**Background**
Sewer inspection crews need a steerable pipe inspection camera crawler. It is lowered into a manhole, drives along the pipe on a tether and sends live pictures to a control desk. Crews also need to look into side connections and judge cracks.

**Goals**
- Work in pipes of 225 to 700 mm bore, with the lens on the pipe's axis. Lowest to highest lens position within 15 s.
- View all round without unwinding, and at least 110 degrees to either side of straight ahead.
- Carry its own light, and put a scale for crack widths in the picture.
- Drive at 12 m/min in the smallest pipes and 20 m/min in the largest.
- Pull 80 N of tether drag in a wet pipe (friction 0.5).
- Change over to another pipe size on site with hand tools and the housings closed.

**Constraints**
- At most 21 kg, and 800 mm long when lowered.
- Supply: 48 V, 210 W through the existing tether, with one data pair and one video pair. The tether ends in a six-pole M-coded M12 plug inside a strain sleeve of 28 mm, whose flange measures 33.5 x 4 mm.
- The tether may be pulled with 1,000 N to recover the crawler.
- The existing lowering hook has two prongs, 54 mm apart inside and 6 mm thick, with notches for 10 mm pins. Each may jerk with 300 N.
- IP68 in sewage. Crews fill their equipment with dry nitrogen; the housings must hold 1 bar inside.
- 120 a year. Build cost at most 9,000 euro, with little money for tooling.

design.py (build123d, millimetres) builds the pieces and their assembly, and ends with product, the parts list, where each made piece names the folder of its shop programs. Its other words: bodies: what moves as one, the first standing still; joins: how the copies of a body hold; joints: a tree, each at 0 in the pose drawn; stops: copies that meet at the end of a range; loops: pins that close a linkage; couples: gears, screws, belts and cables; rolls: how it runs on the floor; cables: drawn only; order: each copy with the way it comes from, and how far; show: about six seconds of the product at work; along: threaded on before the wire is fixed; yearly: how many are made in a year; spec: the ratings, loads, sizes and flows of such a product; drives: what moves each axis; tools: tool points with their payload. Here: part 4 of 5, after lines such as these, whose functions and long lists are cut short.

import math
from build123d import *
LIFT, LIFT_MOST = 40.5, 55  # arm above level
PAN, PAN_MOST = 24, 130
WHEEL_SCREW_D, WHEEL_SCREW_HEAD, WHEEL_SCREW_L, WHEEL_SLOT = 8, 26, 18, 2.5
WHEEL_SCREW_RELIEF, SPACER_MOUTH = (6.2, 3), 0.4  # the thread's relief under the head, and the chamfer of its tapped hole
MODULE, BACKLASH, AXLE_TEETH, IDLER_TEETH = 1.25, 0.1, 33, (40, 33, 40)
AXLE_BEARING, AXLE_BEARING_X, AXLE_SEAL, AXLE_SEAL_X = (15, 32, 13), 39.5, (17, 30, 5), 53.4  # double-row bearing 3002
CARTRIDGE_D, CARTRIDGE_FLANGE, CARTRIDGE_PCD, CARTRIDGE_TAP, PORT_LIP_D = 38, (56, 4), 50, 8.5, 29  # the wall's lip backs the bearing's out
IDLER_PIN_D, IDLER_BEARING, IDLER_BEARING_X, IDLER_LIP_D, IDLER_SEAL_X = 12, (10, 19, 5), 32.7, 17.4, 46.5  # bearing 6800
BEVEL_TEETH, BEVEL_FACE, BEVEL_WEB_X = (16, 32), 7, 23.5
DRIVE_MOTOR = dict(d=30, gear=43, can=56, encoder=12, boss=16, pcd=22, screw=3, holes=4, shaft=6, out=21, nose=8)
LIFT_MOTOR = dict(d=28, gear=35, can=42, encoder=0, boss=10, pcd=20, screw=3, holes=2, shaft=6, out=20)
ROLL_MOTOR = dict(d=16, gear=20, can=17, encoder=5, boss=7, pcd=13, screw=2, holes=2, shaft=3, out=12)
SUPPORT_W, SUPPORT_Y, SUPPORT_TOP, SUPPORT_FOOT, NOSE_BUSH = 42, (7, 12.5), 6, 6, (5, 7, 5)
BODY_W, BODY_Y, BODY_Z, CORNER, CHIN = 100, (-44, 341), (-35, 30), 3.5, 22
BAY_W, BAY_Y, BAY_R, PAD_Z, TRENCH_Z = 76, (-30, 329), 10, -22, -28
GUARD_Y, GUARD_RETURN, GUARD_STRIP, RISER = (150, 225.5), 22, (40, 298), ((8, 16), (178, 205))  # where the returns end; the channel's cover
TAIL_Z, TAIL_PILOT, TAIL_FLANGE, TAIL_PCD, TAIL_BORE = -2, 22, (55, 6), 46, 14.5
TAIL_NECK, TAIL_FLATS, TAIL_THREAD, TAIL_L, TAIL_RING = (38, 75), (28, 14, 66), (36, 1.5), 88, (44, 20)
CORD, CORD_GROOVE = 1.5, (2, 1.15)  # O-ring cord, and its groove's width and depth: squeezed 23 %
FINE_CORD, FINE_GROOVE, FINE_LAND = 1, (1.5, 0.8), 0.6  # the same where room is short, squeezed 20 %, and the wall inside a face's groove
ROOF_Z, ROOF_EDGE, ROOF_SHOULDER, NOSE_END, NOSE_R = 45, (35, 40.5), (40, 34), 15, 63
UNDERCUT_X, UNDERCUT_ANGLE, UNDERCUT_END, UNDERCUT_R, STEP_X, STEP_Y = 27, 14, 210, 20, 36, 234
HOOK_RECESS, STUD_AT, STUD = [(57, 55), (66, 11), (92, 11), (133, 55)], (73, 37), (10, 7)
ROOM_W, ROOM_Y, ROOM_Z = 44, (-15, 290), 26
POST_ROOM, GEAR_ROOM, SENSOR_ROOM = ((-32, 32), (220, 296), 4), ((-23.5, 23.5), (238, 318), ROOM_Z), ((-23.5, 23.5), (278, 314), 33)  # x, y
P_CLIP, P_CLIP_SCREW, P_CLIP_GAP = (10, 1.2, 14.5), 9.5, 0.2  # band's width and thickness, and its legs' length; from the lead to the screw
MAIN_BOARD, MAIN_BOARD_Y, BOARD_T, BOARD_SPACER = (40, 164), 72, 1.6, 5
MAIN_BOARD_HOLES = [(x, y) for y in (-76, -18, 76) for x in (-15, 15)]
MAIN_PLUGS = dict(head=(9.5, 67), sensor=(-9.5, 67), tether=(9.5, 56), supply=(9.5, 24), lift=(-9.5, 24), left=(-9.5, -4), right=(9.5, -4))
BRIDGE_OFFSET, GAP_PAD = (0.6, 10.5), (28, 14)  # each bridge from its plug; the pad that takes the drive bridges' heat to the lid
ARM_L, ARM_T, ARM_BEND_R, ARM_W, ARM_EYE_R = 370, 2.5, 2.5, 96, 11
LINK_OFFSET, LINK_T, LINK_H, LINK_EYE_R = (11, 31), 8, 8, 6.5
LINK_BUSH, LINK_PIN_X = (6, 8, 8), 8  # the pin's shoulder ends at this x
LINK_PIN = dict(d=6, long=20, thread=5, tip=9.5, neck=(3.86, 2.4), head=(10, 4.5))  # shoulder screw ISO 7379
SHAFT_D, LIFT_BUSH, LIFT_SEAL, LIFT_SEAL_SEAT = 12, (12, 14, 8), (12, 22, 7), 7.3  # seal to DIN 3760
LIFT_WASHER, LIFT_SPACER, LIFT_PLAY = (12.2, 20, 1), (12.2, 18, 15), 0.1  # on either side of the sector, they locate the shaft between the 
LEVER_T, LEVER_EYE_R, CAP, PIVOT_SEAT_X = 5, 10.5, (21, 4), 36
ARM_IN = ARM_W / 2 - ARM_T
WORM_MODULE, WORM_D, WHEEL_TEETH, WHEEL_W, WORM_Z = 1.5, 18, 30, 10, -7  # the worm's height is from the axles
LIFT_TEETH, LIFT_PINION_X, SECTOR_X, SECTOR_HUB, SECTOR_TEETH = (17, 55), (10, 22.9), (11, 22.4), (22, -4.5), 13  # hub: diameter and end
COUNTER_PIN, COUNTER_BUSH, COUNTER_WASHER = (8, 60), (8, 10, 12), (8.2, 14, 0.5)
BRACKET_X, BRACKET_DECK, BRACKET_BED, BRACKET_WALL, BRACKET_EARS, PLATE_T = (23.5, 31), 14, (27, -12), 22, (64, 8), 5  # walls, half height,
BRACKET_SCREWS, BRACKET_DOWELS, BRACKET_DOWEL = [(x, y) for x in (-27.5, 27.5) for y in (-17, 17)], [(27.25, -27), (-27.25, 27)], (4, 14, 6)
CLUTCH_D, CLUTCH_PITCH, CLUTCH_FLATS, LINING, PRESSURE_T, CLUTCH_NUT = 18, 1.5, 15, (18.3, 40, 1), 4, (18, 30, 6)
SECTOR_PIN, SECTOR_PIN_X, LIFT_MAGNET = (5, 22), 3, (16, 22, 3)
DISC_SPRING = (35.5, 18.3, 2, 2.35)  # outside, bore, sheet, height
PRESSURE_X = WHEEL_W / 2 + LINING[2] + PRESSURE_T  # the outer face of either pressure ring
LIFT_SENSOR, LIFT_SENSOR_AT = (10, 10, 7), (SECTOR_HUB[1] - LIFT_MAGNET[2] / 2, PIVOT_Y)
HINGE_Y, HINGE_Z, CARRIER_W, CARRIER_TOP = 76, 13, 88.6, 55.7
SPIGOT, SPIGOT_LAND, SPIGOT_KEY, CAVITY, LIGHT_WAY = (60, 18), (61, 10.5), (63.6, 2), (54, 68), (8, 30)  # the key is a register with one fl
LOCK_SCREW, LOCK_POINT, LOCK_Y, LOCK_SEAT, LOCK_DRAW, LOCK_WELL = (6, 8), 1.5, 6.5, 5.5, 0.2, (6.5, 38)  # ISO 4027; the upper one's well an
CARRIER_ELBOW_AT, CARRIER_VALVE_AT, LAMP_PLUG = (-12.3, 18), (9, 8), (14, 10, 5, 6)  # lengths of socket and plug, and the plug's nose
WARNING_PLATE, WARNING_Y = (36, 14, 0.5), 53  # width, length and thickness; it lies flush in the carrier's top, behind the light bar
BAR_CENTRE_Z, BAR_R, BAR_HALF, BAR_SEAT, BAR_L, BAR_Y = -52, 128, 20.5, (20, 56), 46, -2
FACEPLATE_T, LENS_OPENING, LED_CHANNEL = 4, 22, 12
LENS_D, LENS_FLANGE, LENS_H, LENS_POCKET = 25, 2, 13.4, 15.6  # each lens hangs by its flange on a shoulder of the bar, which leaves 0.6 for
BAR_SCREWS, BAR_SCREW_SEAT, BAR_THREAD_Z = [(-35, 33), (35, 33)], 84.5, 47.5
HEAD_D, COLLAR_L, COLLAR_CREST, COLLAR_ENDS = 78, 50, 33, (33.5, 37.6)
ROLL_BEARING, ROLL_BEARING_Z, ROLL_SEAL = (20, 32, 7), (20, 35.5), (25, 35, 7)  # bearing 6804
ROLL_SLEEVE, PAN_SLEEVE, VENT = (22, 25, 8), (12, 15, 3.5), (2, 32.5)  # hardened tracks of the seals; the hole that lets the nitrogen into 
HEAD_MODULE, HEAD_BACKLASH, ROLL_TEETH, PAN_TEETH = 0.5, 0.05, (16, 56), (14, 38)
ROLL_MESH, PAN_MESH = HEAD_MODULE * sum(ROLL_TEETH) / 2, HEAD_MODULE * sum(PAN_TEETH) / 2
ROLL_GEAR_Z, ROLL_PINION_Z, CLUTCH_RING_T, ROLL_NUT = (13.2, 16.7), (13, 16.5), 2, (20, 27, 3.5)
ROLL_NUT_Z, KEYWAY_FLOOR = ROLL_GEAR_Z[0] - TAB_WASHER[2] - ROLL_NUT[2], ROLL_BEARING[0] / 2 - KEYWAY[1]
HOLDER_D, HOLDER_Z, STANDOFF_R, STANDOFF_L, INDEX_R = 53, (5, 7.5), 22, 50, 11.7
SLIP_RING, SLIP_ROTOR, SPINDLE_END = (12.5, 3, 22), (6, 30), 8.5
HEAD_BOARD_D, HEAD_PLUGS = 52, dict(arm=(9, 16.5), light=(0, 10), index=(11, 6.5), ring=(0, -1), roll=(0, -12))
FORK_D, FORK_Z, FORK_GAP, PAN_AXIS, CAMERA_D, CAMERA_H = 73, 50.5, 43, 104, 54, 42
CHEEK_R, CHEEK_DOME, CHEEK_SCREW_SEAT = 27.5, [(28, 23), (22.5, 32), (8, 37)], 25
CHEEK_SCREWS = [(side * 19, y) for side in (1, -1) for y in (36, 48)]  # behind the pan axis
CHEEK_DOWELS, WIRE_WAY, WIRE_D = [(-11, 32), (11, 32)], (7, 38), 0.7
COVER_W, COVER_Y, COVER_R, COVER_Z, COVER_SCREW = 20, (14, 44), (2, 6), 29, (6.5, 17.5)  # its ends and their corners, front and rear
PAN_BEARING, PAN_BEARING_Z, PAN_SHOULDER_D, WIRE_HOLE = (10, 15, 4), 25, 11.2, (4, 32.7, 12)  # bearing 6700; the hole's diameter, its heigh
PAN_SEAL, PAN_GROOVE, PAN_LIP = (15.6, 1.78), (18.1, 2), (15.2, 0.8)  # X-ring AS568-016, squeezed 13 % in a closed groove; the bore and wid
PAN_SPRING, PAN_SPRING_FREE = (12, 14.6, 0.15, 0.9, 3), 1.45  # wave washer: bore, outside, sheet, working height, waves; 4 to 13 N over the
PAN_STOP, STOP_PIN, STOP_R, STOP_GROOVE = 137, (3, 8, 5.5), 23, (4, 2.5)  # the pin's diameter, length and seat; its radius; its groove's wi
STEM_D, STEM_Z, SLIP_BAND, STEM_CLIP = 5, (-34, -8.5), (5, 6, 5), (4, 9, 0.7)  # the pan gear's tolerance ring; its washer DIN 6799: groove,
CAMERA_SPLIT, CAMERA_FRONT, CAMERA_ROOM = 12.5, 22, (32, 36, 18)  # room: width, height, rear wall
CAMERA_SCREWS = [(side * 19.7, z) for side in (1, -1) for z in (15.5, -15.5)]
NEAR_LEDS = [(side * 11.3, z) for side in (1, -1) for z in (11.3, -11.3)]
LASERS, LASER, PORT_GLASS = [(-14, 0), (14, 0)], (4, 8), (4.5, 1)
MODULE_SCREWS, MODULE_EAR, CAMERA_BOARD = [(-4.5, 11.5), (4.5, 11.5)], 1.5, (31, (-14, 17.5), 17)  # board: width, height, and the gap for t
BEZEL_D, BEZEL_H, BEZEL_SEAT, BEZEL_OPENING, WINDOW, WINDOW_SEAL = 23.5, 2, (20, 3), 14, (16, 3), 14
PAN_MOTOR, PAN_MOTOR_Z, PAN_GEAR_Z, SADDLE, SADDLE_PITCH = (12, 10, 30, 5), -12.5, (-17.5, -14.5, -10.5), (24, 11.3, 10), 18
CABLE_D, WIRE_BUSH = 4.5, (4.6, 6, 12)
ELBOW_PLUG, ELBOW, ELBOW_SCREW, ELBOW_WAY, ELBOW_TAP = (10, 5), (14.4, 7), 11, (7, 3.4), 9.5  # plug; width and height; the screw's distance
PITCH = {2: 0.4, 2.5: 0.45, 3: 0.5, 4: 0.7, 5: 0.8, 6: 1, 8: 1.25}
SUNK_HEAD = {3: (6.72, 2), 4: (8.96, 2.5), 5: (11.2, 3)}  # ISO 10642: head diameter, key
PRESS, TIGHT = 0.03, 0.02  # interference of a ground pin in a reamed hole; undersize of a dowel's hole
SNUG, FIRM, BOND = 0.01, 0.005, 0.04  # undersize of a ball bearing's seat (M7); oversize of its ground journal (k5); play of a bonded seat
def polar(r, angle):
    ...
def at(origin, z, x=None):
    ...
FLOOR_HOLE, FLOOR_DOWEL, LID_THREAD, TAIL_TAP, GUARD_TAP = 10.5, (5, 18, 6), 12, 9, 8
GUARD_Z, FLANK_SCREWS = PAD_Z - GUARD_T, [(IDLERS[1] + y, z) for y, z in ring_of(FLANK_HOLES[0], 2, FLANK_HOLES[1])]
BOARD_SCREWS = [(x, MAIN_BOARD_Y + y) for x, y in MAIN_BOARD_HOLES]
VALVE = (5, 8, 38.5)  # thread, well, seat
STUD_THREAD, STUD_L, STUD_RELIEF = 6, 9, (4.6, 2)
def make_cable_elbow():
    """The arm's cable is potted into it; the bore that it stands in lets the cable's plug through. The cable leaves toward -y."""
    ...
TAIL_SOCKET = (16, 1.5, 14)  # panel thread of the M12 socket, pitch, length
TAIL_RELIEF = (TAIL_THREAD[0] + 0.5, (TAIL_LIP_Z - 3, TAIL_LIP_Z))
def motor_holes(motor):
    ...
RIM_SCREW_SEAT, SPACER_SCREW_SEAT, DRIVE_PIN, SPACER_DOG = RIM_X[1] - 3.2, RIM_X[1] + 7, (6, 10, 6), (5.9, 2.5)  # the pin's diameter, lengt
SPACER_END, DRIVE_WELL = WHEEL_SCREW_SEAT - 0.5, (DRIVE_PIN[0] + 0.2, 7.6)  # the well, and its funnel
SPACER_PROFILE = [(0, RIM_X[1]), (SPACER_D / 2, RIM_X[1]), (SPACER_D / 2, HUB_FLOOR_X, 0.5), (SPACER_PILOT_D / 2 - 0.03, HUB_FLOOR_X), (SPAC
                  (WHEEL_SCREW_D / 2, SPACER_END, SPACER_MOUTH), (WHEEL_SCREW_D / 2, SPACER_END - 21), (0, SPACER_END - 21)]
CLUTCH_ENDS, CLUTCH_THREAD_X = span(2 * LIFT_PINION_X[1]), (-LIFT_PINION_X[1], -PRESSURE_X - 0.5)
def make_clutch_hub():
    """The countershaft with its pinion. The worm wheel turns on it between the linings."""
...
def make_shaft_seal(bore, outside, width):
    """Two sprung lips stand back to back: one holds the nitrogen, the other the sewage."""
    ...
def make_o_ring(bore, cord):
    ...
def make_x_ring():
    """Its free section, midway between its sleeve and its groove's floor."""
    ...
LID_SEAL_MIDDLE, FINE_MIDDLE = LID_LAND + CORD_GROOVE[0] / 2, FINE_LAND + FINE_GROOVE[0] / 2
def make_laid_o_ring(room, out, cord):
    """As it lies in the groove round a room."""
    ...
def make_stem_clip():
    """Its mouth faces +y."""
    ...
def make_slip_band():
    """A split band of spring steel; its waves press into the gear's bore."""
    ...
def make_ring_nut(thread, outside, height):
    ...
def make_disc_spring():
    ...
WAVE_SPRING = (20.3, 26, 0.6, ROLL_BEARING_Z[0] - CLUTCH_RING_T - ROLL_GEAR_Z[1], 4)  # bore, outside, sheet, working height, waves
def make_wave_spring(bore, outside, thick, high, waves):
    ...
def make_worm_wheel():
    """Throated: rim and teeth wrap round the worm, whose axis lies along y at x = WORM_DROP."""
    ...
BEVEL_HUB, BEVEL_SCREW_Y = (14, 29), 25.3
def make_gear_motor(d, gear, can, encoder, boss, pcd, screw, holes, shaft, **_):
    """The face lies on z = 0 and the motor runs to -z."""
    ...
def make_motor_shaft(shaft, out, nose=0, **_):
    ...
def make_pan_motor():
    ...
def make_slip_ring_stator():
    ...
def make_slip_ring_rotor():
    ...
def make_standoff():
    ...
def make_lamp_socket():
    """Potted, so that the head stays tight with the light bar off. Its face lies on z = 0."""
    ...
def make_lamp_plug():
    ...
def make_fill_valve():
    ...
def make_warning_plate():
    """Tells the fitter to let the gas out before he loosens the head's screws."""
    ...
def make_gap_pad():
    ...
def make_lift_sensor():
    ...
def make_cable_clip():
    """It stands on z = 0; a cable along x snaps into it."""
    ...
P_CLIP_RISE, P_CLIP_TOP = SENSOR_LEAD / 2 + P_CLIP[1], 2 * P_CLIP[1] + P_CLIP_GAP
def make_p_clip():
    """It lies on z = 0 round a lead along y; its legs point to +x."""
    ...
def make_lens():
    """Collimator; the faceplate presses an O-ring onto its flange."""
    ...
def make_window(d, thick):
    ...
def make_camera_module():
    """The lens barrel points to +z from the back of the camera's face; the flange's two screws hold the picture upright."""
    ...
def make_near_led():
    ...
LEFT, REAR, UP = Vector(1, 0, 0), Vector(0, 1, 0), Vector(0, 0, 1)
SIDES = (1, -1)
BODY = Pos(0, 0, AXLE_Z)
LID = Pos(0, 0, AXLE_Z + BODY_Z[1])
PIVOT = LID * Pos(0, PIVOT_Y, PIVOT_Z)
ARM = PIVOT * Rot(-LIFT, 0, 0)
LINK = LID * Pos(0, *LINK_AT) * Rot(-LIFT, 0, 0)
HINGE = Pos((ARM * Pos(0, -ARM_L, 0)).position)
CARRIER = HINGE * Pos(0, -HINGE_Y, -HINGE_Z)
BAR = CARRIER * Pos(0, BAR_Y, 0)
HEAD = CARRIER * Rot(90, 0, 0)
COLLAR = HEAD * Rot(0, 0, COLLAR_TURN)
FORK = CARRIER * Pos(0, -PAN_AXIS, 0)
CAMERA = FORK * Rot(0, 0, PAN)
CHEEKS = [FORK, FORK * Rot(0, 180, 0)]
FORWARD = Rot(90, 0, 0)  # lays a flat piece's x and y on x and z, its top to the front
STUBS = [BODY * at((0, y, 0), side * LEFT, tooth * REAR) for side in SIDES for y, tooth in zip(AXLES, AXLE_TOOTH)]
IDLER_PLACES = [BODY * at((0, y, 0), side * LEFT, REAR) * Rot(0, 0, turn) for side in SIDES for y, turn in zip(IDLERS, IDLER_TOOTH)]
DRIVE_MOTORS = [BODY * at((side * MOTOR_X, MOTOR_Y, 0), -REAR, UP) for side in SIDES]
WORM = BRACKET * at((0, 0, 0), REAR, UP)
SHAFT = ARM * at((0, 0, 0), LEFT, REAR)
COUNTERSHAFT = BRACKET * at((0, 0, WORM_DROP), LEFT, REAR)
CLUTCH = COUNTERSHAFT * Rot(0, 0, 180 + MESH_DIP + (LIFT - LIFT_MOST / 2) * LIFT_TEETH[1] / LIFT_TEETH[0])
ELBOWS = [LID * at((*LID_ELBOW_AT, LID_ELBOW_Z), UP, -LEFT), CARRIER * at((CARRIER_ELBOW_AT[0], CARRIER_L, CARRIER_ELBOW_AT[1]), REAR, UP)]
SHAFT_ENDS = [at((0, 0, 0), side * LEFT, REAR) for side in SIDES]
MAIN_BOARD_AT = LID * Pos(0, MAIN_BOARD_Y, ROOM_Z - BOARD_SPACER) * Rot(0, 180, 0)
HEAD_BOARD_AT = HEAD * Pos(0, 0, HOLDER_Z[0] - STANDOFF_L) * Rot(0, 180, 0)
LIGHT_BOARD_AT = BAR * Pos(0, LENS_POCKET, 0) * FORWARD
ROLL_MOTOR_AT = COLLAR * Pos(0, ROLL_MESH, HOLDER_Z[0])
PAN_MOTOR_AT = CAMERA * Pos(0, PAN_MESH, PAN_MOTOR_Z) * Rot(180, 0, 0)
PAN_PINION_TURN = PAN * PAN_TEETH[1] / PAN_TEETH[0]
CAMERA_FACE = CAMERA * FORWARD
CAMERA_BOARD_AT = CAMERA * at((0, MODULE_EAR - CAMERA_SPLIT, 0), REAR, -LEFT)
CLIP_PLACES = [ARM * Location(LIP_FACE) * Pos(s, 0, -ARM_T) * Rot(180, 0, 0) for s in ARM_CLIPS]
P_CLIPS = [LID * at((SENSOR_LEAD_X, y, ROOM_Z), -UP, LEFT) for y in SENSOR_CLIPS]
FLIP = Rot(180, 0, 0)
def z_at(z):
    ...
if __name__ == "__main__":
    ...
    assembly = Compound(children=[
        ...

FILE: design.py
        *[place * make_cable_elbow() for place in ELBOWS],  # Cable elbow
        *[place * z_at(-FINE_GROOVE[1] / 2) * make_o_ring(ELBOW_PLUG[0], FINE_CORD) for place in ELBOWS],  # Elbow O-ring
        *[place * Pos(ELBOW_SCREW, 0, ELBOW[1]) * make_sunk_screw(4, 14) for place in ELBOWS],  # Elbow screw
        MAIN_BOARD_AT * make_main_board(),  # Main board-1
        MAIN_BOARD_AT * Pos(BRIDGE_OFFSET[0], MAIN_PLUGS["left"][1] + BRIDGE_OFFSET[1], 0) * make_gap_pad(),  # Gap pad-1
        *[LID * Pos(*spot, ROOM_Z - BOARD_SPACER) * make_sleeve(3.2, 6, BOARD_SPACER) for spot in BOARD_SCREWS],  # Board spacer
        *[MAIN_BOARD_AT * Pos(*spot, BOARD_T) * make_cap_screw(3, 12) for spot in MAIN_BOARD_HOLES],  # Main board screw
        LID * Pos(*LIFT_SENSOR_AT, SENSOR_ROOM[2]) * make_lift_sensor(),  # Lift sensor-1
        *[place * make_p_clip() for place in P_CLIPS],  # Sensor lead clip
        *[place * Pos(P_CLIP_SCREW, 0, P_CLIP_TOP) * make_cap_screw(4, 8) for place in P_CLIPS],  # Clip screw
        *[PIVOT * end * z_at(GEAR_ROOM[0][1] + 0.5) * make_sleeve(*LIFT_BUSH) for end in SHAFT_ENDS],  # Lift bush
        *[PIVOT * end * z_at(ROOF_SHOULDER[0] - LIFT_SEAL_SEAT + LIFT_SEAL[2]) * FLIP * make_shaft_seal(*LIFT_SEAL) for end in SHAFT_ENDS],  # Lift seal
        SHAFT * make_lift_shaft(),  # Lift shaft-1
        SHAFT * Rot(0, 0, SECTOR_TURN) * make_sector(),  # Sector-1
        SHAFT * at((0, -SECTOR_PIN[1] / 2, SECTOR_PIN_X), REAR, UP) * make_spring_pin(*SECTOR_PIN),  # Sector pin-1
        COUNTERSHAFT * z_at(-COUNTER_PIN[1] / 2) * make_dowel(*COUNTER_PIN),  # Countershaft pin-1
        *[COUNTERSHAFT * z_at(x) * make_sleeve(*COUNTER_WASHER) for x in (BRACKET_X[0] - COUNTER_WASHER[2], -BRACKET_X[0])],  # Countershaft washer
        CLUTCH * make_clutch_hub(),  # Clutch hub-1
        *[CLUTCH * z_at(x) * make_sleeve(COUNTER_BUSH[0] + PRESS, COUNTER_BUSH[1] + PRESS, COUNTER_BUSH[2]) for x in (CLUTCH_ENDS[1] - COUNTER_BUSH[2], CLUTCH_ENDS[0])],  # Clutch bush
        *[CLUTCH * z_at(x) * make_pressure_ring() for x in (PRESSURE_X - PRESSURE_T, -PRESSURE_X)],  # Pressure ring
        *[CLUTCH * z_at(x) * make_sleeve(*LINING) for x in (WHEEL_W / 2, -WHEEL_W / 2 - LINING[2])],  # Friction lining
        COUNTERSHAFT * Rot(0, 0, -90) * make_worm_wheel(),  # Worm wheel-1
        CLUTCH * z_at(-PRESSURE_X) * FLIP * make_disc_spring(),  # Disc spring-1
        CLUTCH * z_at(-PRESSURE_X - DISC_SPRING[3] - CLUTCH_NUT[2]) * make_ring_nut(*CLUTCH_NUT),  # Clutch nut-1
        SHAFT * z_at(LIFT_SENSOR_AT[0] - LIFT_MAGNET[2] / 2) * make_sleeve(*LIFT_MAGNET),  # Lift magnet-1
        SHAFT * z_at(SECTOR_X[1]) * make_sleeve(*LIFT_WASHER),  # Lift washer-1
        SHAFT * z_at(SECTOR_END - LIFT_SPACER[2]) * make_sleeve(*LIFT_SPACER),  # Lift spacer-1
        *[SHAFT * z_at(x) * make_lever() for x in (ARM_IN - LEVER_T, -ARM_IN)],  # Lever
        ARM * make_arm(),  # Arm-1
        *[ARM * at((side * (ARM_W / 2 + SUNK_HEAD[4][0] / 2 - 4.2), y, z), side * LEFT) * make_sunk_screw(4, 8) for side in SIDES for y, z in LEVER_HOLES],  # Arm screw
        ARM * make_arm_rest(),  # Arm rest-1
        *[ARM * Pos(*spot, ARM_TOP) * make_sunk_screw(3, 12) for spot in REST_SCREWS],  # Rest screw
        *[ARM * end * z_at(ARM_W / 2) * make_shaft_cap() for end in SHAFT_ENDS],  # Shaft cap
        *[ARM * end * z_at(ARM_W / 2 + CAP[1]) * make_sunk_screw(5, 16) for end in SHAFT_ENDS],  # Shaft cap screw
        *[HINGE * end * z_at(ARM_IN - 1) * make_flanged_bush(*PIVOT_BUSH) for end in SHAFT_ENDS],  # Pivot bush
        *[place * make_cable_clip() for place in CLIP_PLACES],  # Cable clip
        LINK * at((-LINK_T / 2, 0, 0), LEFT, REAR) * make_link(),  # Link-1
        *[LINK * at((-LINK_T / 2, y, 0), LEFT) * make_sleeve(*LINK_BUSH) for y in (0, -ARM_L)],  # Link bush
        *[LINK * at((LINK_PIN_X, y, 0), -LEFT) * make_shoulder_screw(**LINK_PIN) for y in (0, -ARM_L)],  # Link pin
        CARRIER * make_carrier(),  # Carrier-1
        *[HINGE * end * z_at(ARM_W / 2 + PIVOT_PLAY) * make_pivot_cap() for end in SHAFT_ENDS],  # Pivot cap
        *[HINGE * end * z_at(ARM_W / 2 + PIVOT_PLAY + CAP[1]) * make_sunk_screw(5, 25) for end in SHAFT_ENDS],  # Pivot cap screw
        CARRIER * at((CARRIER_VALVE_AT[0], CARRIER_L, CARRIER_VALVE_AT[1]), REAR) * make_fill_valve(),  # Fill valve-2
        CARRIER * Pos(0, WARNING_Y, CARRIER_TOP - WARNING_PLATE[2]) * make_warning_plate(),  # Warning plate-1
        *[CARRIER * at((0, LOCK_Y, side * (LOCK_TIP_R + LOCK_SCREW[1])), side * UP) * make_set_screw(*LOCK_SCREW, LOCK_POINT) for side in SIDES],  # Head lock screw
        CARRIER * Pos(0, LIGHT_WAY[1], BAR_SEAT[1] - CORD_GROOVE[1]) * make_lamp_socket(),  # Lamp socket-1
        CARRIER * Pos(0, LIGHT_WAY[1], BAR_SEAT[1]) * make_lamp_plug(),  # Lamp plug-1
        CARRIER * Pos(0, LIGHT_WAY[1], BAR_SEAT[1] - CORD_GROOVE[1] / 2) * make_o_ring(LIGHT_SEAL - 2 * CORD, CORD),  # Light O-ring-1
        BAR * make_light_bar(),  # Light bar-1
        *[CARRIER * Pos(*spot, BAR_SCREW_SEAT) * make_cap_screw(4, 45) for spot in BAR_SCREWS],  # Light bar screw
        LIGHT_BOARD_AT * make_light_board(),  # Light board-1
        *[BAR * FORWARD * Pos(*spot, -LENS_H) * make_lens() for spot in LEDS],  # Lens
        *[BAR * FORWARD * Pos(*spot, CORD_GROOVE[1] / 2) * make_o_ring(LENS_OPENING, CORD) for spot in LEDS],  # Lens O-ring
        BAR * FORWARD * z_at(-FINE_GROOVE[1] / 2) * make_laid_o_ring(lens_room, FINE_MIDDLE, FINE_CORD),  # Faceplate O-ring-1
        BAR * FORWARD * make_faceplate(),  # Faceplate-1
        *[BAR * FORWARD * Pos(*spot, FACEPLATE_T - 2) * make_cap_screw(2, 8) for spot in FACE_SCREWS],  # Faceplate screw
        COLLAR * make_collar(),  # Collar-1
        COLLAR * z_at(SPIGOT_SEAL_Z) * make_o_ring(SPIGOT[0] - CORD_GROOVE[1] - CORD, CORD),  # Collar O-ring-1
        *[COLLAR * z_at(z) * make_outer_ring(*ROLL_BEARING) for z in ROLL_BEARING_Z],  # Roll bearing outer ring
        *[COLLAR * z_at(z) * make_inner_ring(*ROLL_BEARING) for z in ROLL_BEARING_Z],  # Roll bearing inner ring
        COLLAR * z_at(COLLAR_L) * FLIP * make_shaft_seal(*ROLL_SEAL),  # Roll seal-1
        COLLAR * make_clutch_ring(),  # Clutch ring-1
        COLLAR * z_at(ROLL_GEAR_Z[1]) * make_wave_spring(*WAVE_SPRING),  # Wave spring-1
        COLLAR * make_roll_gear(),  # Roll gear-1
        HEAD * z_at(ROLL_NUT_Z + ROLL_NUT[2]) * make_tab_washer(),  # Tab washer-1
        COLLAR * z_at(ROLL_NUT_Z) * make_ring_nut(*ROLL_NUT),  # Roll nut-1
        COLLAR * Pos(0, -INDEX_R, ROLL_NUT_Z - 1) * make_dowel(3, 1),  # Index magnet-1
        COLLAR * z_at(HOLDER_Z[0]) * make_roll_motor_plate(),  # Roll motor plate-1
        COLLAR * Pos(0, -INDEX_R, HOLDER_Z[1] - INDEX_SWITCH[1]) * make_dowel(INDEX_SWITCH[0] - 0.05, INDEX_SWITCH[1]),  # Index switch-1
        ROLL_MOTOR_AT * make_gear_motor(**ROLL_MOTOR),  # Roll motor-1
        ROLL_MOTOR_AT * Rot(0, 0, 180 / ROLL_TEETH[0]) * make_motor_shaft(**ROLL_MOTOR),  # Roll motor shaft-1
        *[COLLAR * Pos(*spot, HOLDER_Z[1]) * make_cap_screw(2, 5) for spot in ROLL_MOTOR_HOLES],  # Roll motor screw
        COLLAR * Pos(0, ROLL_MESH, 0) * Rot(0, 0, 180 / ROLL_TEETH[0]) * make_roll_pinion(),  # Roll pinion-1
        COLLAR * make_slip_ring_stator(),  # Slip ring stator-1
        COLLAR * z_at(SLIP_RING[2] - 3.9) * make_slip_ring_rotor(),  # Slip ring rotor-1
        *[COLLAR * Pos(*spot, HOLDER_Z[0]) * FLIP * make_standoff() for spot in STANDOFFS],  # Standoff
        HEAD_BOARD_AT * make_head_board(),  # Head board-1
        *[HEAD_BOARD_AT * Pos(*spot, BOARD_T) * make_cap_screw(3, 6) for spot in STANDOFFS],  # Head board screw
        HEAD * make_fork(),  # Fork-1
        HEAD * z_at(SPINDLE_SHOULDER) * make_sleeve(*ROLL_SLEEVE),  # Roll sleeve-1
        CHEEKS[0] * make_upper_cheek(),  # Upper cheek-1
        CHEEKS[1] * make_lower_cheek(),  # Lower cheek-1
        *[cheek * Pos(*spot, CHEEK_SCREW_SEAT) * make_cap_screw(3, 10) for cheek in CHEEKS for spot in CHEEK_SCREWS],  # Cheek screw
        *[cheek * Pos(*spot, CHEEK_Z - CHEEK_DOWEL[1] / 2) * make_dowel(*CHEEK_DOWEL) for cheek in CHEEKS for spot in CHEEK_DOWELS],  # Cheek dowel
        FORK * Pos(0, WIRE_WAY[1], CHEEK_Z - WIRE_SEAL[1] / 2) * make_o_ring(WIRE_SEAL[0] - 2.3, FINE_CORD),  # Cheek O-ring-1
        FORK * make_cheek_cover(),  # Cheek cover-1
        FORK * Pos(*COVER_SCREW, COVER_SCREW_SEAT) * make_cap_screw(2, 8),  # Cover screw-1
        *[cheek * z_at(PAN_BEARING_Z) * make_outer_ring(*PAN_BEARING) for cheek in CHEEKS],  # Pan bearing outer ring
        *[cheek * z_at(PAN_BEARING_Z) * make_inner_ring(*PAN_BEARING) for cheek in CHEEKS],  # Pan bearing inner ring
        *[cheek * z_at(PAN_SEAL_Z) * make_x_ring() for cheek in CHEEKS],  # Pan seal
        CHEEKS[1] * z_at(PAN_BEARING_END) * make_wave_spring(*PAN_SPRING),  # Pan wave washer-1
        FORK * make_pan_stem(),  # Pan stem-1
        FORK * Rot(0, 0, 90) * make_pan_gear(),  # Pan gear-1
        FORK * z_at(SLIP_BAND_END - SLIP_BAND[2]) * make_slip_band(),  # Pan tolerance ring-1
        CAMERA * z_at(STEM_GROOVE[0]) * make_stem_clip(),  # Pan stem clip-1
        CAMERA * make_camera_housing(),  # Camera housing-1
        CAMERA * Pos(0, STOP_R, CAMERA_H / 2 - STOP_PIN[2]) * make_dowel(*STOP_PIN[:2]),  # Pan stop pin-1
        *[CAMERA * turn * z_at(CAMERA_H / 2) * make_sleeve(PAN_SLEEVE[0] + BOND, *PAN_SLEEVE[1:]) for turn in (Location(), FLIP)],  # Pan sleeve
        CAMERA * z_at(PAN_BEARING_END - WIRE_BUSH[2]) * make_sleeve(*WIRE_BUSH),  # Wire bush-1
        PAN_MOTOR_AT * make_pan_motor(),  # Pan motor-1
        PAN_MOTOR_AT * Rot(0, 0, -PAN_PINION_TURN) * make_motor_shaft(ROLL_MOTOR["shaft"], PAN_MOTOR[3]),  # Pan motor shaft-1
        CAMERA * Pos(0, PAN_MESH, 0) * Rot(0, 0, PAN_PINION_TURN) * make_pan_pinion(),  # Pan pinion-1
        CAMERA * make_motor_saddle(),  # Motor saddle-1

        *[CAMERA * at((x, SADDLE_Y + SADDLE_SEAT, z), -REAR) * make_cap_screw(2, 12) for x, z in SADDLE_SCREWS],  # Saddle screw
        CAMERA_FACE * z_at(CAMERA_SPLIT - FINE_GROOVE[1] / 2) * make_laid_o_ring(camera_room, FINE_MIDDLE, FINE_CORD),  # Camera O-ring-1
        CAMERA * make_camera_face(),  # Camera face-1
        *[CAMERA_FACE * Pos(*spot, CAMERA_SCREW_SEAT) * make_cap_screw(2, 6) for spot in CAMERA_SCREWS],  # Camera face screw
        CAMERA_FACE * z_at(CAMERA_SPLIT) * make_camera_module(),  # Camera module-1
        CAMERA_BOARD_AT * make_camera_board(),  # Camera board-1
        *[CAMERA_BOARD_AT * Pos(*spot, BOARD_T) * make_cap_screw(2, 8) for spot in MODULE_SCREWS],  # Module screw
        CAMERA_FACE * z_at(CAMERA_FRONT) * make_bezel(),  # Bezel-1
        CAMERA_FACE * z_at(CAMERA_FRONT + WINDOW_Z) * make_window(*WINDOW),  # Window-1
        CAMERA_FACE * z_at(CAMERA_FRONT + WINDOW_Z - FINE_GROOVE[1] / 2) * make_o_ring(WINDOW_SEAL, FINE_CORD),  # Window O-ring-1
        *[CAMERA_FACE * Pos(*spot, NEAR_LED_Y) * make_near_led() for spot in NEAR_LEDS],  # Near LED
        *[CAMERA_FACE * Pos(*spot, LASER_END - LASER[1]) * make_dowel(LASER[0] - 0.05, LASER[1]) for spot in LASERS],  # Laser
        *[CAMERA_FACE * Pos(*spot, LASER_PORT_Y if spot in LASERS else CAMERA_FRONT - PORT_GLASS[1]) * make_window(*PORT_GLASS) for spot in NEAR_LEDS + LASERS],  # Port glass
    ])


# ================================================================ the product
def copies(name, *numbers):
    return [f"{name}-{k}" for k in numbers]


def first(name, count):
    return copies(name, *range(1, count + 1))


def each(*names):
    return [f"{name}-1" for name in names]


def point(place, *where):
    return [round(v, 3) for v in (place * Pos(*where)).position]


def heading(place, *way):
    return [round(v, 4) for v in ((place * Pos(*way)).position - place.position).normalized()]


def made(folder, material, finish, **more):
    return {"folder": folder, "material": material, "finish": finish, **more}


def bought(name, material, finish, grams, **more):
    return {"bought": name, "material": material, "finish": finish, "grams": grams, **more}


def standard(name):
    return {"bought": name, "finish": "stainless steel"}


def o_ring(bore, cord):
    return {"bought": f"ORING {bore:g}x{cord:g}", "finish": "black rubber"}


def laid_o_ring(bore, cord, grams):
    """One that is drawn stretched, or bent to its groove."""
    return bought(f"O-ring {bore:g} x {cord:g}, nbr", "rubber NBR", "black rubber", grams)


def seal(sizes, grams):
    return bought("double-acting rotary shaft seal {} x {} x {}, two sprung lips, 5 bar, nbr".format(*sizes), "rubber NBR", "black rubber", grams)


def bush(sizes, grams):
    return bought("plain sleeve bush {} x {} x {}, plastic".format(*sizes), BUSH_PLASTIC, "dark grey plastic", grams)


def wrapped_bush(sizes, grams):
    return bought("wrapped composite bush {} x {} x {}".format(*sizes), "steel, bronze and PTFE", "bronze", grams)


def wear_sleeve(sizes, grams):
    return bought("shaft wear sleeve {} x {} x {}, hardened stainless, 58 HRC, plunge-ground".format(*sizes), "stainless steel 440C", BRIGHT, grams)


def thread(male, d, start, end, pitch=None):
    start, end = ([0, 0, v] if isinstance(v, (int, float)) else list(v) for v in (start, end))
    return {"male": male, "d": d, "pitch": pitch or PITCH[d], "from": start, "to": end}


def face_threads(motor):
    return [thread(False, motor["screw"], (x, y, 0), (x, y, -2 * motor["screw"])) for x, y in motor_holes(motor)]


ALUMINIUM, STAINLESS, SHEET, GEAR_STEEL, BRASS = "aluminium 6061-T6", "stainless steel 303", "stainless steel 304", "case-hardening steel 16MnCr5", "brass C360"
TOUGH_STEEL, HARD_STAINLESS, BUSH_PLASTIC = "alloy steel 42CrMo4", "stainless steel 420", "filled pa6 with solid lubricant"
SATIN, BRIGHT = "anodised aluminium", "stainless steel"
DRIVE_UNIT = "planetary gear motor 30 mm, 24 V, 40 W, 86:1, 116 rpm, 3 N m, with encoder, shaft 6 x 29 with a 5 mm end journal"
LIFT_UNIT = "planetary gear motor 28 mm, 24 V, 15 W, 81:1, 82 rpm, 1.1 N m"
ROLL_UNIT = "planetary gear motor 16 mm, 12 V, 2 W, 256:1, 32 rpm, 0.22 N m, with encoder"
PAN_UNIT = "micro metal gear motor N20, high power, 12 V, 380:1, 9 mm gearbox, 68 rpm, 0.1 N m, with encoder, shaft cut to 5"
SLIP_UNIT, BEVEL_SET, PAN_BEARING_UNIT = "capsule slip ring 12.5 mm, 12 ways, 2 A, gold contacts", "module 1.25, ratio 2:1, hardened steel", "ball bearing 6700-2RS, 10 x 15 x 4"
AXLE_BEARING_UNIT = "double-row angular contact ball bearing 3002-2RS, 15 x 32 x 13, C0 5.4 kN"
BEVEL_SCREW_AT = [(*polar(r, 180 / BEVEL_TEETH[0]), BEVEL_SCREW_Y) for r in (BEVEL_HUB[0] / 2, DRIVE_MOTOR["shaft"] / 2)]

PIECES = {
    "Body": made("body", ALUMINIUM, "aluminium"),
    "Lid": made("lid", ALUMINIUM, SATIN, threads=[thread(False, STUD_THREAD, (side * UNDERCUT_X, *STUD_AT), (side * (UNDERCUT_X - LID_THREAD), *STUD_AT)) for side in SIDES]),
    "Hook stud": made("hook_stud", STAINLESS, BRIGHT, threads=[thread(True, STUD_THREAD, -STUD_RELIEF[1], -STUD_L)]),
    "Cable elbow": made("cable_elbow", ALUMINIUM, SATIN),
    "Tail neck": made("tail_neck", STAINLESS, BRIGHT, threads=[thread(True, TAIL_THREAD[0], TAIL_NECK[1] + 3, TAIL_L, TAIL_THREAD[1])]),
    "Coupling ring": made("coupling_ring", STAINLESS, BRIGHT, threads=[thread(False, TAIL_THREAD[0], 0, TAIL_RELIEF[1][0], TAIL_THREAD[1])]),
    "Cartridge": made("cartridge", ALUMINIUM, SATIN),
    "Axle": made("axle", HARD_STAINLESS, BRIGHT),
    "Drive axle": made("drive_axle", HARD_STAINLESS, BRIGHT),
    "Axle gear": made("axle_gear", GEAR_STEEL, "steel"),
    "Idler": made("idler", GEAR_STEEL, "steel"),
    "Middle idler": made("middle_idler", GEAR_STEEL, "steel"),
    "Idler pin": made("idler_pin", STAINLESS, BRIGHT),
    "Motor mount": made("motor_mount", ALUMINIUM, "aluminium"),
    "Cable tray": made("cable_tray", "ASA", "black plastic"),
    "Gear guard": made("gear_guard", "ASA", "black plastic"),
    "Pinion support": made("pinion_support", ALUMINIUM, "aluminium"),
    "Base rim": made("base_rim", STAINLESS, BRIGHT),
    "Base tyre": made("base_tyre", "rubber NBR", "black rubber"),
    "Hub spacer": made("hub_spacer", ALUMINIUM, SATIN, threads=[thread(False, WHEEL_SCREW_D, SPACER_END, SPACER_PROFILE[-1][1])]),
    "Hub": made("hub", ALUMINIUM, "aluminium"),
    "Tyre": made("tyre", "rubber NBR", "black rubber"),
    "Wheel screw": made("wheel_screw", STAINLESS, BRIGHT, threads=[thread(True, WHEEL_SCREW_D, -WHEEL_SCREW_RELIEF[1], -WHEEL_SCREW_L)]),
    "Worm": made("worm", TOUGH_STEEL, "steel"),
    "Sector": made("sector", GEAR_STEEL, "steel"),
    "Worm bracket": made("worm_bracket", ALUMINIUM, "aluminium"),
    "Lift motor plate": made("lift_motor_plate", "aluminium 5052-H32", "aluminium"),
    "Clutch hub": made("clutch_hub", GEAR_STEEL, "steel", threads=[thread(True, CLUTCH_D, *CLUTCH_THREAD_X, CLUTCH_PITCH)]),
    "Pressure ring": made("pressure_ring", "wear steel 450 HB", "steel"),
    "Lift shaft": made("lift_shaft", HARD_STAINLESS, BRIGHT),
    "Lever": made("lever", HARD_STAINLESS, BRIGHT),
    "Arm": made("arm", SHEET, BRIGHT),
    "Arm rest": made("arm_rest", "acetal (POM)", "black plastic"),
    "Link": made("link", SHEET, BRIGHT),
    "Shaft cap": made("shaft_cap", STAINLESS, BRIGHT),
    "Pivot cap": made("pivot_cap", STAINLESS, BRIGHT),
    "Carrier": made("carrier", ALUMINIUM, SATIN),
    "Light bar": made("light_bar", ALUMINIUM, SATIN),
    "Faceplate": made("faceplate", ALUMINIUM, SATIN),
    "Light board": made("light_board", "FR4", "white plastic"),
    "Main board": made("main_board", "FR4", "green plastic"),
    "Head board": made("head_board", "FR4", "green plastic"),
    "Camera board": made("camera_board", "FR4", "green plastic"),
    "Collar": made("collar", ALUMINIUM, SATIN),
    "Fork": made("fork", ALUMINIUM, SATIN),
    "Roll gear": made("roll_gear", BRASS, "brass"),
    "Roll pinion": made("roll_pinion", BRASS, "brass"),
    "Clutch ring": made("clutch_ring", STAINLESS, BRIGHT),
    "Tab washer": made("tab_washer", "stainless steel 304", BRIGHT),
    "Roll motor plate": made("roll_motor_plate", "aluminium 5052-H32", "aluminium"),
    "Upper cheek": made("upper_cheek", ALUMINIUM, SATIN),
    "Lower cheek": made("lower_cheek", ALUMINIUM, SATIN),
    "Cheek cover": made("cheek_cover", ALUMINIUM, SATIN),
    "Camera housing": made("camera_housing", ALUMINIUM, SATIN),
    "Camera face": made("camera_face", ALUMINIUM, "black paint"),
    "Bezel": made("bezel", STAINLESS, BRIGHT),
    "Pan stem": made("pan_stem", HARD_STAINLESS, BRIGHT),
    "Pan gear": made("pan_gear", BRASS, "brass"),
    "Pan pinion": made("pan_pinion", BRASS, "brass"),
    "Motor saddle": made("motor_saddle", ALUMINIUM, "aluminium"),
    **{name: standard(f"ISO4762 M{size}") for name, size in {
        "Cartridge screw": "3x10", "Drive motor screw": "3x10", "Mount screw": "5x14", "Support screw": "5x20", "Rim screw": "3x6", "Spacer screw": "3x16", "Converter screw": "4x10",
        "Tail screw": "4x12", "Bracket screw": "4x16", "Module screw": "2x8", "Tray screw": "3x8", "Guard screw": "3x8", "Clip screw": "4x8",
        "Plate screw": "4x12", "Lid screw": "4x12", "Main board screw": "3x12", "Light bar screw": "4x45", "Faceplate screw": "2x8", "Roll motor screw": "2x5",
        "Head board screw": "3x6", "Cheek screw": "3x10", "Cover screw": "2x8", "Saddle screw": "2x12", "Camera face screw": "2x6"}.items()},
    **{name: standard(f"ISO10642 M{size}") for name, size in {"Lift motor screw": "3x10", "Elbow screw": "4x14", "Arm screw": "4x8", "Rest screw": "3x12", "Shaft cap screw": "5x16",
                                                            "Pivot cap screw": "5x25"}.items()},
    **{name: standard(f"ISO4026 M{size}") for name, size in {"Pinion set screw": "3x4", "Worm set screw": "3x4"}.items()},
    "Head lock screw": bought("cone-point set screw M6 x 8, ISO 4027, stainless A4", "stainless steel", BRIGHT, 1.2,
                              threads=[thread(True, LOCK_SCREW[0], 0, (LOCK_SCREW[0] - LOCK_POINT) / 2 - LOCK_SCREW[1])]),
    **{name: standard("ISO2338 {}x{}".format(*size)) for name, size in {"Floor dowel": FLOOR_DOWEL, "Drive pin": DRIVE_PIN, "Cheek dowel": CHEEK_DOWEL, "Pan stop pin": STOP_PIN,
                                                                            "Bracket dowel": BRACKET_DOWEL, "Countershaft pin": COUNTER_PIN}.items()},
    "Sector pin": bought("slotted spring pin ISO 8752 5 x 22, heavy duty, 17.54 kN", "spring steel", "spring steel", 2),
    "Link pin": bought("shoulder screw 6 x 20, M5, ISO 7379, stainless A2", "stainless steel", BRIGHT, 8.2, threads=[thread(True, LINK_PIN["thread"], -LINK_PIN["neck"][1], -LINK_PIN["tip"])]),
    **{f"{name} bearing {ring} ring": {"bought": f"BEARING {size}"} for name, size in (("Idler", 6800), ("Worm", 6900), ("Roll", 6804)) for ring in ("outer", "inner")},
    "Axle bearing outer ring": bought(AXLE_BEARING_UNIT, "bearing steel", "steel", 31),
    "Axle bearing inner ring": bought(AXLE_BEARING_UNIT, "bearing steel", "steel", 13),
    "Pan bearing outer ring": bought(PAN_BEARING_UNIT, "bearing steel", "steel", 1.3),
    "Pan bearing inner ring": bought(PAN_BEARING_UNIT, "bearing steel", "steel", 0.6),
    "Cartridge O-ring": o_ring(CARTRIDGE_D, CORD),
    "Elbow O-ring": o_ring(ELBOW_PLUG[0], FINE_CORD),
    "Lens O-ring": o_ring(LENS_OPENING, CORD),
    "Tail O-ring": o_ring(TAIL_PILOT, CORD),
    "Socket O-ring": o_ring(TAIL_SOCKET[0], CORD),
    "Light O-ring": o_ring(LIGHT_SEAL - 2 * CORD, CORD),
    "Cheek O-ring": o_ring(WIRE_SEAL[0] - 2.3, FINE_CORD),
    "Window O-ring": o_ring(WINDOW_SEAL, FINE_CORD),
    "Idler O-ring": laid_o_ring(10, FINE_CORD, 0.03),
    "Collar O-ring": laid_o_ring(57, CORD, 0.4),
    "Lid O-ring": laid_o_ring(274, CORD, 1.9),
    "Faceplate O-ring": laid_o_ring(116, FINE_CORD, 0.35),
    "Camera O-ring": laid_o_ring(43, FINE_CORD, 0.14),
    "Axle seal": seal(AXLE_SEAL, 5),
    "Lift seal": seal(LIFT_SEAL, 4.1),
    "Roll seal": seal(ROLL_SEAL, 6),
    "Pan seal": bought("X-ring seal {:g} x {:g}, AS568-016, nbr 80".format(*PAN_SEAL), "rubber NBR", "black rubber", 0.2),
    "Roll sleeve": wear_sleeve(ROLL_SLEEVE, 6.8),
    "Pan sleeve": wear_sleeve(PAN_SLEEVE, 1.7),
    **{name: bought("shaft circlip DIN 471 10 x 1, groove 9.6 x 1.1", "spring steel", "blackened spring steel", 0.43) for name in ("Axle circlip", "Idler circlip")},
    "Idler snap ring": bought("snap ring for bores SB 19, 1 x 1.75, groove 19.6 x 1.1", "spring steel", "blackened spring steel", 0.7),
    "Pan stem clip": standard(f"DIN6799 {STEM_CLIP[0]}"),
    "Pan tolerance ring": bought("tolerance ring 5 x 6 x 5, torque limiter, slips at 0.5 N m", "stainless spring steel 301", BRIGHT, 0.15, flexible=True),
    "Link bush": bush(LINK_BUSH, 0.25),
    "Lift bush": wrapped_bush(LIFT_BUSH, 2.4),
    "Clutch bush": wrapped_bush(COUNTER_BUSH, 2.5),
    "Nose bush": wrapped_bush(NOSE_BUSH, 0.7),
    "Countershaft washer": bought("plastic shim washer 8.2 x 14 x 0.5, nylon", "PA6", "white plastic", 0.06),
    "Lift washer": bought("plastic shim washer 12.2 x 20 x 1, nylon", "PA6", "white plastic", 0.2),
    "Lift spacer": bought("round spacer 15 long, bore 12.2, outside 18, nylon", "PA6", "white plastic", 2.3),
    "Worm shim": bought("shim ring 16 x 22 x 0.5, steel, DIN 988", "steel", "steel", 0.7),
    "Wire bush": bought("cable bush 4.6 x 6 x 12, PTFE", "PTFE", "white plastic", 0.3),
    "Pivot bush": bought("flanged plain bush 12 x 14 x 3, flange 20, plastic", BUSH_PLASTIC, "dark grey plastic", 0.4),
    "Bevel gear": bought(f"straight bevel gear, 32 teeth, hexagon bore 10, {BEVEL_SET}", "steel", "steel", 45),
    "Bevel pinion": bought(f"straight bevel pinion, 16 teeth, bore 6 with a flat, {BEVEL_SET}", "steel", "steel", 17, threads=[thread(False, 3, *BEVEL_SCREW_AT)]),
    "Worm wheel": bought("throated worm wheel, module 1.5, 30 teeth, one start, right hand, bore 18, 10 wide, bronze CuSn12", "phosphor bronze", "bronze", 115),
    "Drive motor": bought(DRIVE_UNIT, "steel", "steel", 390, threads=face_threads(DRIVE_MOTOR)),
    "Drive motor shaft": bought(DRIVE_UNIT, "steel", "steel", 6),
    "Lift motor": bought(LIFT_UNIT, "steel", "steel", 250, threads=face_threads(LIFT_MOTOR)),
    "Lift motor shaft": bought(LIFT_UNIT, "steel", "steel", 6),
    "Roll motor": bought(ROLL_UNIT, "steel", "steel", 42, threads=face_threads(ROLL_MOTOR)),
    "Roll motor shaft": bought(ROLL_UNIT, "steel", "steel", 1),
    "Pan motor": bought(PAN_UNIT, "steel", "steel", 12),
    "Pan motor shaft": bought(PAN_UNIT, "steel", "steel", 0.5),
    "Slip ring stator": bought(SLIP_UNIT, "PC", "black plastic", 6),
    "Slip ring rotor": bought(SLIP_UNIT, "PC", "black plastic", 1),
    "Friction lining": bought("wet clutch lining 40 x 18.3 x 1, resin-bonded carbon, runs in grease", "phenolic laminate", "black plastic", 1.5),
    "Disc spring": bought("disc spring DIN 2093 A, 35.5 x 18.3 x 2, 5190 N", "spring steel", "blackened spring steel", 11.4),
    "Wave spring": bought("wave spring washer 26 x 20.3 x 0.6, 300 N", "spring steel", "spring steel", 1),
    "Pan wave washer": bought(f"wave spring washer 14.6 x 12 x 0.15 for bearings, three waves, free height {PAN_SPRING_FREE:g}, 9 N", "spring steel", "spring steel", 0.06),
    "Clutch nut": bought("slotted round nut DIN 70852 M18x1.5, 4 slots, 30 x 6", "steel", "zinc steel", 20, threads=[thread(False, CLUTCH_NUT[0], 0, CLUTCH_NUT[2], CLUTCH_PITCH)]),
    "Roll nut": bought("slotted ring or lock nut M20x1, 4 slots, 27 x 3.5", "steel", "zinc steel", 7.6, threads=[thread(False, ROLL_NUT[0], 0, ROLL_NUT[2], 1)]),
    "Standoff": bought("brass spacer bolt M3 x 50, hexagon 5.5, stud and tapped end", "brass", "brass", 11, threads=[thread(True, 3, 0, -6), thread(False, 3, STANDOFF_L, STANDOFF_L - 7)]),
    "Board spacer": bought("round spacer M3 x 5, bore 3.2, outside 6, nylon", "PA6", "white plastic", 0.1),
    "Lamp socket": bought("potted two-pole coaxial socket, 8 mm barrel, 2 A, tight to 5 bar unmated", "brass", "nickel", 3),
    "Lamp plug": bought("two-pole coaxial plug, 8 mm barrel, 2 A", "brass", "nickel", 3),
    "Gap pad": bought("self-adhesive thermal gap pad 28 x 14 x 6, 6 W/mK, squeezed to 5", "silicone", "grey rubber", 7),
    "Fill valve": bought("screw-in fill and relief valve M5 with face seal and bleed pin, for nitrogen, opens at 1.5 bar", "stainless steel", BRIGHT, 2, threads=[thread(True, VALVE[0], 0, -8)]),
    "Warning plate": bought("engraved warning plate 36 x 14 x 0.5, stainless: 1 bar gas! Bleed at valve pin before loosening head screws", "stainless steel 304", BRIGHT, 2),
    "Tether socket": bought("sealed M12 panel socket, M-coded, 6 poles, 8 A, screwed in by M16x1.5", "brass", "nickel", 18, threads=[thread(True, TAIL_SOCKET[0], 0, -TAIL_SOCKET[2], TAIL_SOCKET[1])]),
    "Converter": bought("potted DC converter 48 V to 24 V, 240 W", "aluminium", "black anodised aluminium", 85),
    "Lift sensor": bought("magnetic angle reader for a ring magnet, 3.3 V, analogue", "PC", "black plastic", 1.5),
    "Lift magnet": bought("ring magnet 22 x 16 x 3, magnetised across, neodymium", "neodymium", "nickel", 4),
    "Index magnet": {"bought": "MAGNET 3x1"},
    "Index switch": bought("Hall switch in a 4 mm barrel, 3.3 V", "brass", "nickel", 0.5),
    "Cable clip": bought("push-in cable clip for 4.5 mm cable, open, hole 3", "PA6", "black plastic", 0.2, flexible=True),
    "Sensor lead clip": bought("nylon P-clip 3 mm, 10 wide, M4, black", "PA6", "black plastic", 0.5, flexible=True),
    "Lens": bought("LED collimator lens 25 mm with flange, 25 degrees", "acrylic", "clear", 4),
    "Window": bought("sapphire window 16 x 3", "glass", "clear", 2.4),
    "Port glass": bought("glass window 4.5 x 1", "glass", "clear", 0.04),
    "Camera module": bought("colour camera module 16 x 16 with flange and 12 mm autofocus lens, 5 V, 1 W", "PC", "black plastic", 9),
    "Near LED": bought("white LED 3 mm, 20 mA, leads cut to 7", "epoxy", "clear", 0.1),
    "Laser": bought("dot laser module 4 x 8, 650 nm, 1 mW, 3 V", "brass", "brass", 0.6),
}

AXLE_NAMES = [f"{side} {axle}" for side in ("left", "right") for axle in ("drive", "second axle", "third axle", "rear axle")]
IDLER_NAMES = [f"{side} {idler} idler" for side in ("left", "right") for idler in ("front", "middle", "rear")]
AXLE_COPIES = ["Drive axle-1", *copies("Axle", 1, 2, 3), "Drive axle-2", *copies("Axle", 4, 5, 6)]
IDLER_COPIES = ["Idler-1", "Middle idler-1", "Idler-2", "Idler-3", "Middle idler-2", "Idler-4"]
OUTER, MIDDLE, OUTWARD = (1, 4, 5, 8), (2, 3, 6, 7), [[side, 0, 0] for side in SIDES]


def three(name, wheel):
    return copies(name, *range(3 * wheel - 2, 3 * wheel + 1))


def turns_with_axle(k):
    wheel = (OUTER if k in OUTER else MIDDLE).index(k) + 1
    large = [*three("Spacer screw", wheel), *three("Drive pin", wheel), *[f"{name}-{wheel}" for name in ("Hub spacer", "Hub", "Tyre", "Wheel screw")]]
    return [AXLE_COPIES[k - 1], *[f"{name}-{k}" for name in ("Axle bearing inner ring", "Axle gear", "Axle circlip", "Base rim", "Base tyre")],
            *(large if k in OUTER else three("Rim screw", wheel)), *([f"Bevel gear-{k // 4 + 1}"] if k % 4 == 1 else [])]


BODIES = {
    "chassis": each("Body", "Lid"),
    **{name: turns_with_axle(k) for k, name in enumerate(AXLE_NAMES, 1)},
    **{name: [idler, f"Idler bearing outer ring-{k}", f"Idler snap ring-{k}"] for k, (name, idler) in enumerate(zip(IDLER_NAMES, IDLER_COPIES), 1)},
    **{f"{side} motor": [f"{name}-{k}" for name in ("Drive motor shaft", "Bevel pinion", "Pinion set screw")] for k, side in enumerate(("left", "right"), 1)},
    "worm": [*each("Worm", "Worm set screw", "Lift motor shaft"), *first("Worm bearing inner ring", 2)],
    "clutch": [*each("Clutch hub", "Worm wheel", "Disc spring", "Clutch nut"), *[copy for name in ("Clutch bush", "Pressure ring", "Friction lining") for copy in first(name, 2)]],
    "arm": [*each("Arm", "Lift shaft", "Sector", "Sector pin", "Lift magnet", "Lift washer", "Lift spacer", "Arm rest"), *first("Arm screw", 4), *first("Cable clip", 3),
            *[copy for name in ("Rest screw", "Lever", "Shaft cap", "Shaft cap screw", "Pivot bush") for copy in first(name, 2)]],
    "link": ["Link-1", *first("Link bush", 2)],
    "carrier": [*each("Carrier", "Warning plate", "Lamp socket", "Lamp plug", "Light O-ring", "Light bar", "Light board", "Faceplate O-ring", "Faceplate", "Collar", "Collar O-ring", "Roll seal", "Roll motor plate",
                      "Index switch", "Roll motor", "Slip ring stator", "Head board"), *[f"{name}-2" for name in ("Link pin", "Cable elbow", "Elbow O-ring", "Elbow screw", "Fill valve")],
                *first("Lens", 4), *first("Lens O-ring", 4), *first("Faceplate screw", len(FACE_SCREWS)),
                *[copy for name in ("Head lock screw", "Pivot cap", "Pivot cap screw", "Light bar screw", "Roll bearing outer ring", "Roll motor screw") for copy in first(name, 2)],
                *first("Standoff", 3), *first("Head board screw", 3)],
    "roll motor": each("Roll motor shaft", "Roll pinion"),
    "fork": [*each("Fork", "Roll sleeve", "Clutch ring", "Wave spring", "Roll gear", "Tab washer", "Roll nut", "Index magnet", "Slip ring rotor", "Upper cheek", "Lower cheek", "Cheek O-ring", "Cheek cover", "Cover screw",
                   "Pan wave washer", "Pan stem", "Pan gear", "Pan tolerance ring", "Pan stem clip"), *first("Cheek screw", 8), *first("Cheek dowel", 4),
             *[copy for name in ("Roll bearing inner ring", "Pan bearing outer ring", "Pan seal") for copy in first(name, 2)]],
    "camera": [*each("Camera housing", "Pan stop pin", "Wire bush", "Pan motor", "Motor saddle", "Camera O-ring", "Camera face", "Camera module", "Camera board", "Bezel", "Window", "Window O-ring"),
               *first("Camera face screw", 4), *first("Near LED", 4), *first("Port glass", 6),
               *[copy for name in ("Pan sleeve", "Module screw", "Pan bearing inner ring", "Saddle screw", "Laser") for copy in first(name, 2)]],
    "pan motor": each("Pan motor shaft", "Pan pinion"),
}


def joined(how, many, to):
    return [[copy, other, how] for copy, other in zip(many, [to] * len(many) if isinstance(to, str) else to)]


# Screws, studs and both clutch nuts get medium threadlocker, which no join names
JOINS = [
    *joined("press", first("Idler pin", 6) + first("Floor dowel", 2), "Body-1"),
    *joined("press", first("Idler bearing outer ring", 6), IDLER_COPIES),
    *joined("press", first("Idler bearing inner ring", 6), first("Idler pin", 6)),
    *joined("press", first("Axle bearing outer ring", 8), first("Cartridge", 8)),
    *joined("press", first("Axle bearing inner ring", 8), AXLE_COPIES),
    *joined("press", first("Nose bush", 2), "Pinion support-1"),
    *joined("press", first("Axle seal", 8), first("Cartridge", 8)),
    *joined("snap", first("Axle circlip", 8), AXLE_COPIES),
    *joined("snap", first("Idler circlip", 6), first("Idler pin", 6)),
    *joined("snap", first("Idler snap ring", 6), IDLER_COPIES),
    *joined("overmould", first("Base tyre", 8), first("Base rim", 8)),
    *joined("overmould", first("Tyre", 4), first("Hub", 4)),
    *[join for k in range(1, 5) for join in joined("press", three("Drive pin", k), f"Hub-{k}")],
    *joined("press", first("Worm bearing outer ring", 2) + ["Countershaft pin-1"], "Worm bracket-1"),
    *joined("press", first("Clutch bush", 2), "Clutch hub-1"),
    *joined("press", first("Worm bearing inner ring", 2), "Worm-1"),
    *joined("press", first("Lift bush", 2) + first("Lift seal", 2) + first("Bracket dowel", 2), "Lid-1"),
    ["Lift sensor-1", "Lid-1", "glue"], ["Gap pad-1", "Lid-1", "glue"], ["Lift magnet-1", "Sector-1", "glue"], ["Sector pin-1", "Lift shaft-1", "press"],
    *joined("press", first("Pivot bush", 2), "Arm-1"),
    *joined("snap", first("Cable clip", 3), "Arm-1"),
    *joined("press", first("Link bush", 2), "Link-1"),
    ["Light board-1", "Light bar-1", "glue"],  # by heat-conducting tape, from which it can be prised
    ["Warning plate-1", "Carrier-1", "glue"], ["Lamp socket-1", "Carrier-1", "glue"], ["Lamp plug-1", "Light bar-1", "glue"],
    ["Roll sleeve-1", "Fork-1", "glue"], *joined("glue", first("Pan sleeve", 2), "Camera housing-1"),
    *joined("press", first("Roll bearing outer ring", 2) + ["Roll seal-1"], "Collar-1"),
    *joined("press", first("Roll bearing inner ring", 2) + first("Cheek dowel", 4), "Fork-1"),
    *joined("glue", each("Slip ring stator", "Index switch"), "Roll motor plate-1"),
    ["Slip ring rotor-1", "Fork-1", "glue"],  # a bead of soft silicone, which lets it float
    ["Index magnet-1", "Roll nut-1", "glue"], ["Cheek cover-1", "Upper cheek-1", "glue"],
    ["Roll pinion-1", "Roll motor shaft-1", "glue"], ["Pan pinion-1", "Pan motor shaft-1", "glue"], ["Wire bush-1", "Camera housing-1", "press"], ["Pan stem-1", "Lower cheek-1", "press"],
    *joined("press", each("Pan stem", "Pan gear"), "Pan tolerance ring-1"), ["Pan stem clip-1", "Pan stem-1", "snap"],
    *joined("press", first("Pan bearing inner ring", 2) + ["Pan stop pin-1"], "Camera housing-1"),
    ["Motor saddle-1", "Pan motor-1", "clamp"], ["Bezel-1", "Camera face-1", "glue"],
    *joined("glue", first("Near LED", 4) + first("Laser", 2) + first("Port glass", 6), "Camera face-1"),
]


def hinge(name, on, moves, place, axis, **more):
    return {"name": name, "type": "hinge", "on": on, "moves": moves, "at": point(place, 0, 0, 0), "axis": axis, **more}


def gears(follows, drive, ratio, *between):
    return {"follows": follows, "drive": drive, "ratio": round(ratio, 6), "between": list(between)}


LIFT_RANGE = [-LIFT, LIFT_MOST - LIFT]
JOINTS = [
    *[hinge(name, "chassis", name, place * z_at(BODY_W / 2), [1, 0, 0]) for name, place in zip(AXLE_NAMES, STUBS)],
    *[hinge(name, "chassis", name, place * z_at(IDLER_BEARING_X), [1, 0, 0]) for name, place in zip(IDLER_NAMES, IDLER_PLACES)],
    *[hinge(name, "chassis", name, place, [0, 1, 0]) for name, place in zip(("left motor", "right motor"), DRIVE_MOTORS)],
    hinge("worm", "chassis", "worm", WORM, [0, 1, 0]),
    hinge("clutch", "chassis", "clutch", COUNTERSHAFT, [-1, 0, 0]),
    hinge("lift", "chassis", "arm", PIVOT, [-1, 0, 0], range=LIFT_RANGE),
    hinge("link", "chassis", "link", LINK, [-1, 0, 0]),
    hinge("upper hinge", "arm", "carrier", HINGE, [1, 0, 0]),
    hinge("head rotation", "carrier", "fork", HEAD * z_at(FORK_Z), [0, -1, 0]),
    hinge("roll motor", "carrier", "roll motor", ROLL_MOTOR_AT, [0, -1, 0]),
    hinge("pan", "fork", "camera", FORK, [0, 0, 1], range=[-PAN_MOST - PAN, PAN_MOST - PAN]),
    hinge("pan motor", "camera", "pan motor", PAN_MOTOR_AT, [0, 0, 1]),
]
COUPLES = [
    *[couple for side in (0, 1) for k, teeth in enumerate(IDLER_TEETH) for axle, idler in [(4 * side + k, 3 * side + k)] for couple in (
        gears(IDLER_NAMES[idler], AXLE_NAMES[axle], -AXLE_TEETH / teeth, IDLER_COPIES[idler], f"Axle gear-{axle + 1}"),
        gears(AXLE_NAMES[axle + 1], IDLER_NAMES[idler], -teeth / AXLE_TEETH, f"Axle gear-{axle + 2}", IDLER_COPIES[idler]))],
    gears("left motor", "left drive", -BEVEL_TEETH[1] / BEVEL_TEETH[0], "Bevel pinion-1", "Bevel gear-1"),
    gears("right motor", "right drive", BEVEL_TEETH[1] / BEVEL_TEETH[0], "Bevel pinion-2", "Bevel gear-2"),
    gears("clutch", "lift", -LIFT_TEETH[1] / LIFT_TEETH[0], "Clutch hub-1", "Sector-1"),
    gears("worm", "clutch", WHEEL_TEETH, "Worm-1", "Worm wheel-1"),
    gears("roll motor", "head rotation", -ROLL_TEETH[1] / ROLL_TEETH[0], "Roll pinion-1", "Roll gear-1"),
    gears("pan motor", "pan", PAN_TEETH[1] / PAN_TEETH[0], "Pan pinion-1", "Pan gear-1"),
]

AHEAD, BEHIND, ABOVE, BELOW = [0, -1, 0], [0, 1, 0], [0, 0, 1], [0, 0, -1]


def via(body, place, where, way):
    return [body, point(place, *where), heading(place, *way)]


def cable(d, *through):
    return {"d": d, "finish": "black rubber", "through": list(through)}


def main_plug(name, way=-1):
    return via("chassis", MAIN_BOARD_AT, (*MAIN_PLUGS[name], BOARD_T), (0, 0, way))


def head_plug(name):
    return via("carrier", HEAD_BOARD_AT, (*HEAD_PLUGS[name], 0), BELOW)


def in_bay(x, y, z, way):
    return via("chassis", BODY, (x, y, z), way)


def motor_socket(place, motor):
    return via("chassis", place, (0, 0, -motor["gear"] - motor["can"] - motor["encoder"] - 2), BELOW)


def in_lid(x, y, z, way):
    return via("chassis", LID, (x, y, z), way)


def in_carrier(x, y, z, way):
    return via("carrier", CARRIER, (x, y, z), way)


def from_tail(side):
    """From the tether's socket into the covered channel, and up through the gear guard's slot beside the lift motor."""
    low = (TRENCH_Z + GUARD_Z) / 2
    return [in_bay(side * 3, SOCKET_Y, TAIL_Z, AHEAD), in_bay(side * 3, BAY_Y[1] + 2, TAIL_Z, AHEAD), in_bay(side * 3.5, 315, (TAIL_Z + low) / 2, (0, -0.3, -1)),
            in_bay(side * 4, GUARD_STRIP[1] + 1, low, AHEAD), in_bay(side * 11, RISER[1][1], low, AHEAD), in_bay(side * 13.5, 189, -18.5, (side * 0.45, -0.8, 1)),
            in_bay(side * 23, 176, 8, (side * 0.1, -0.5, 1)), in_bay(side * 24, 152, 25, AHEAD)]
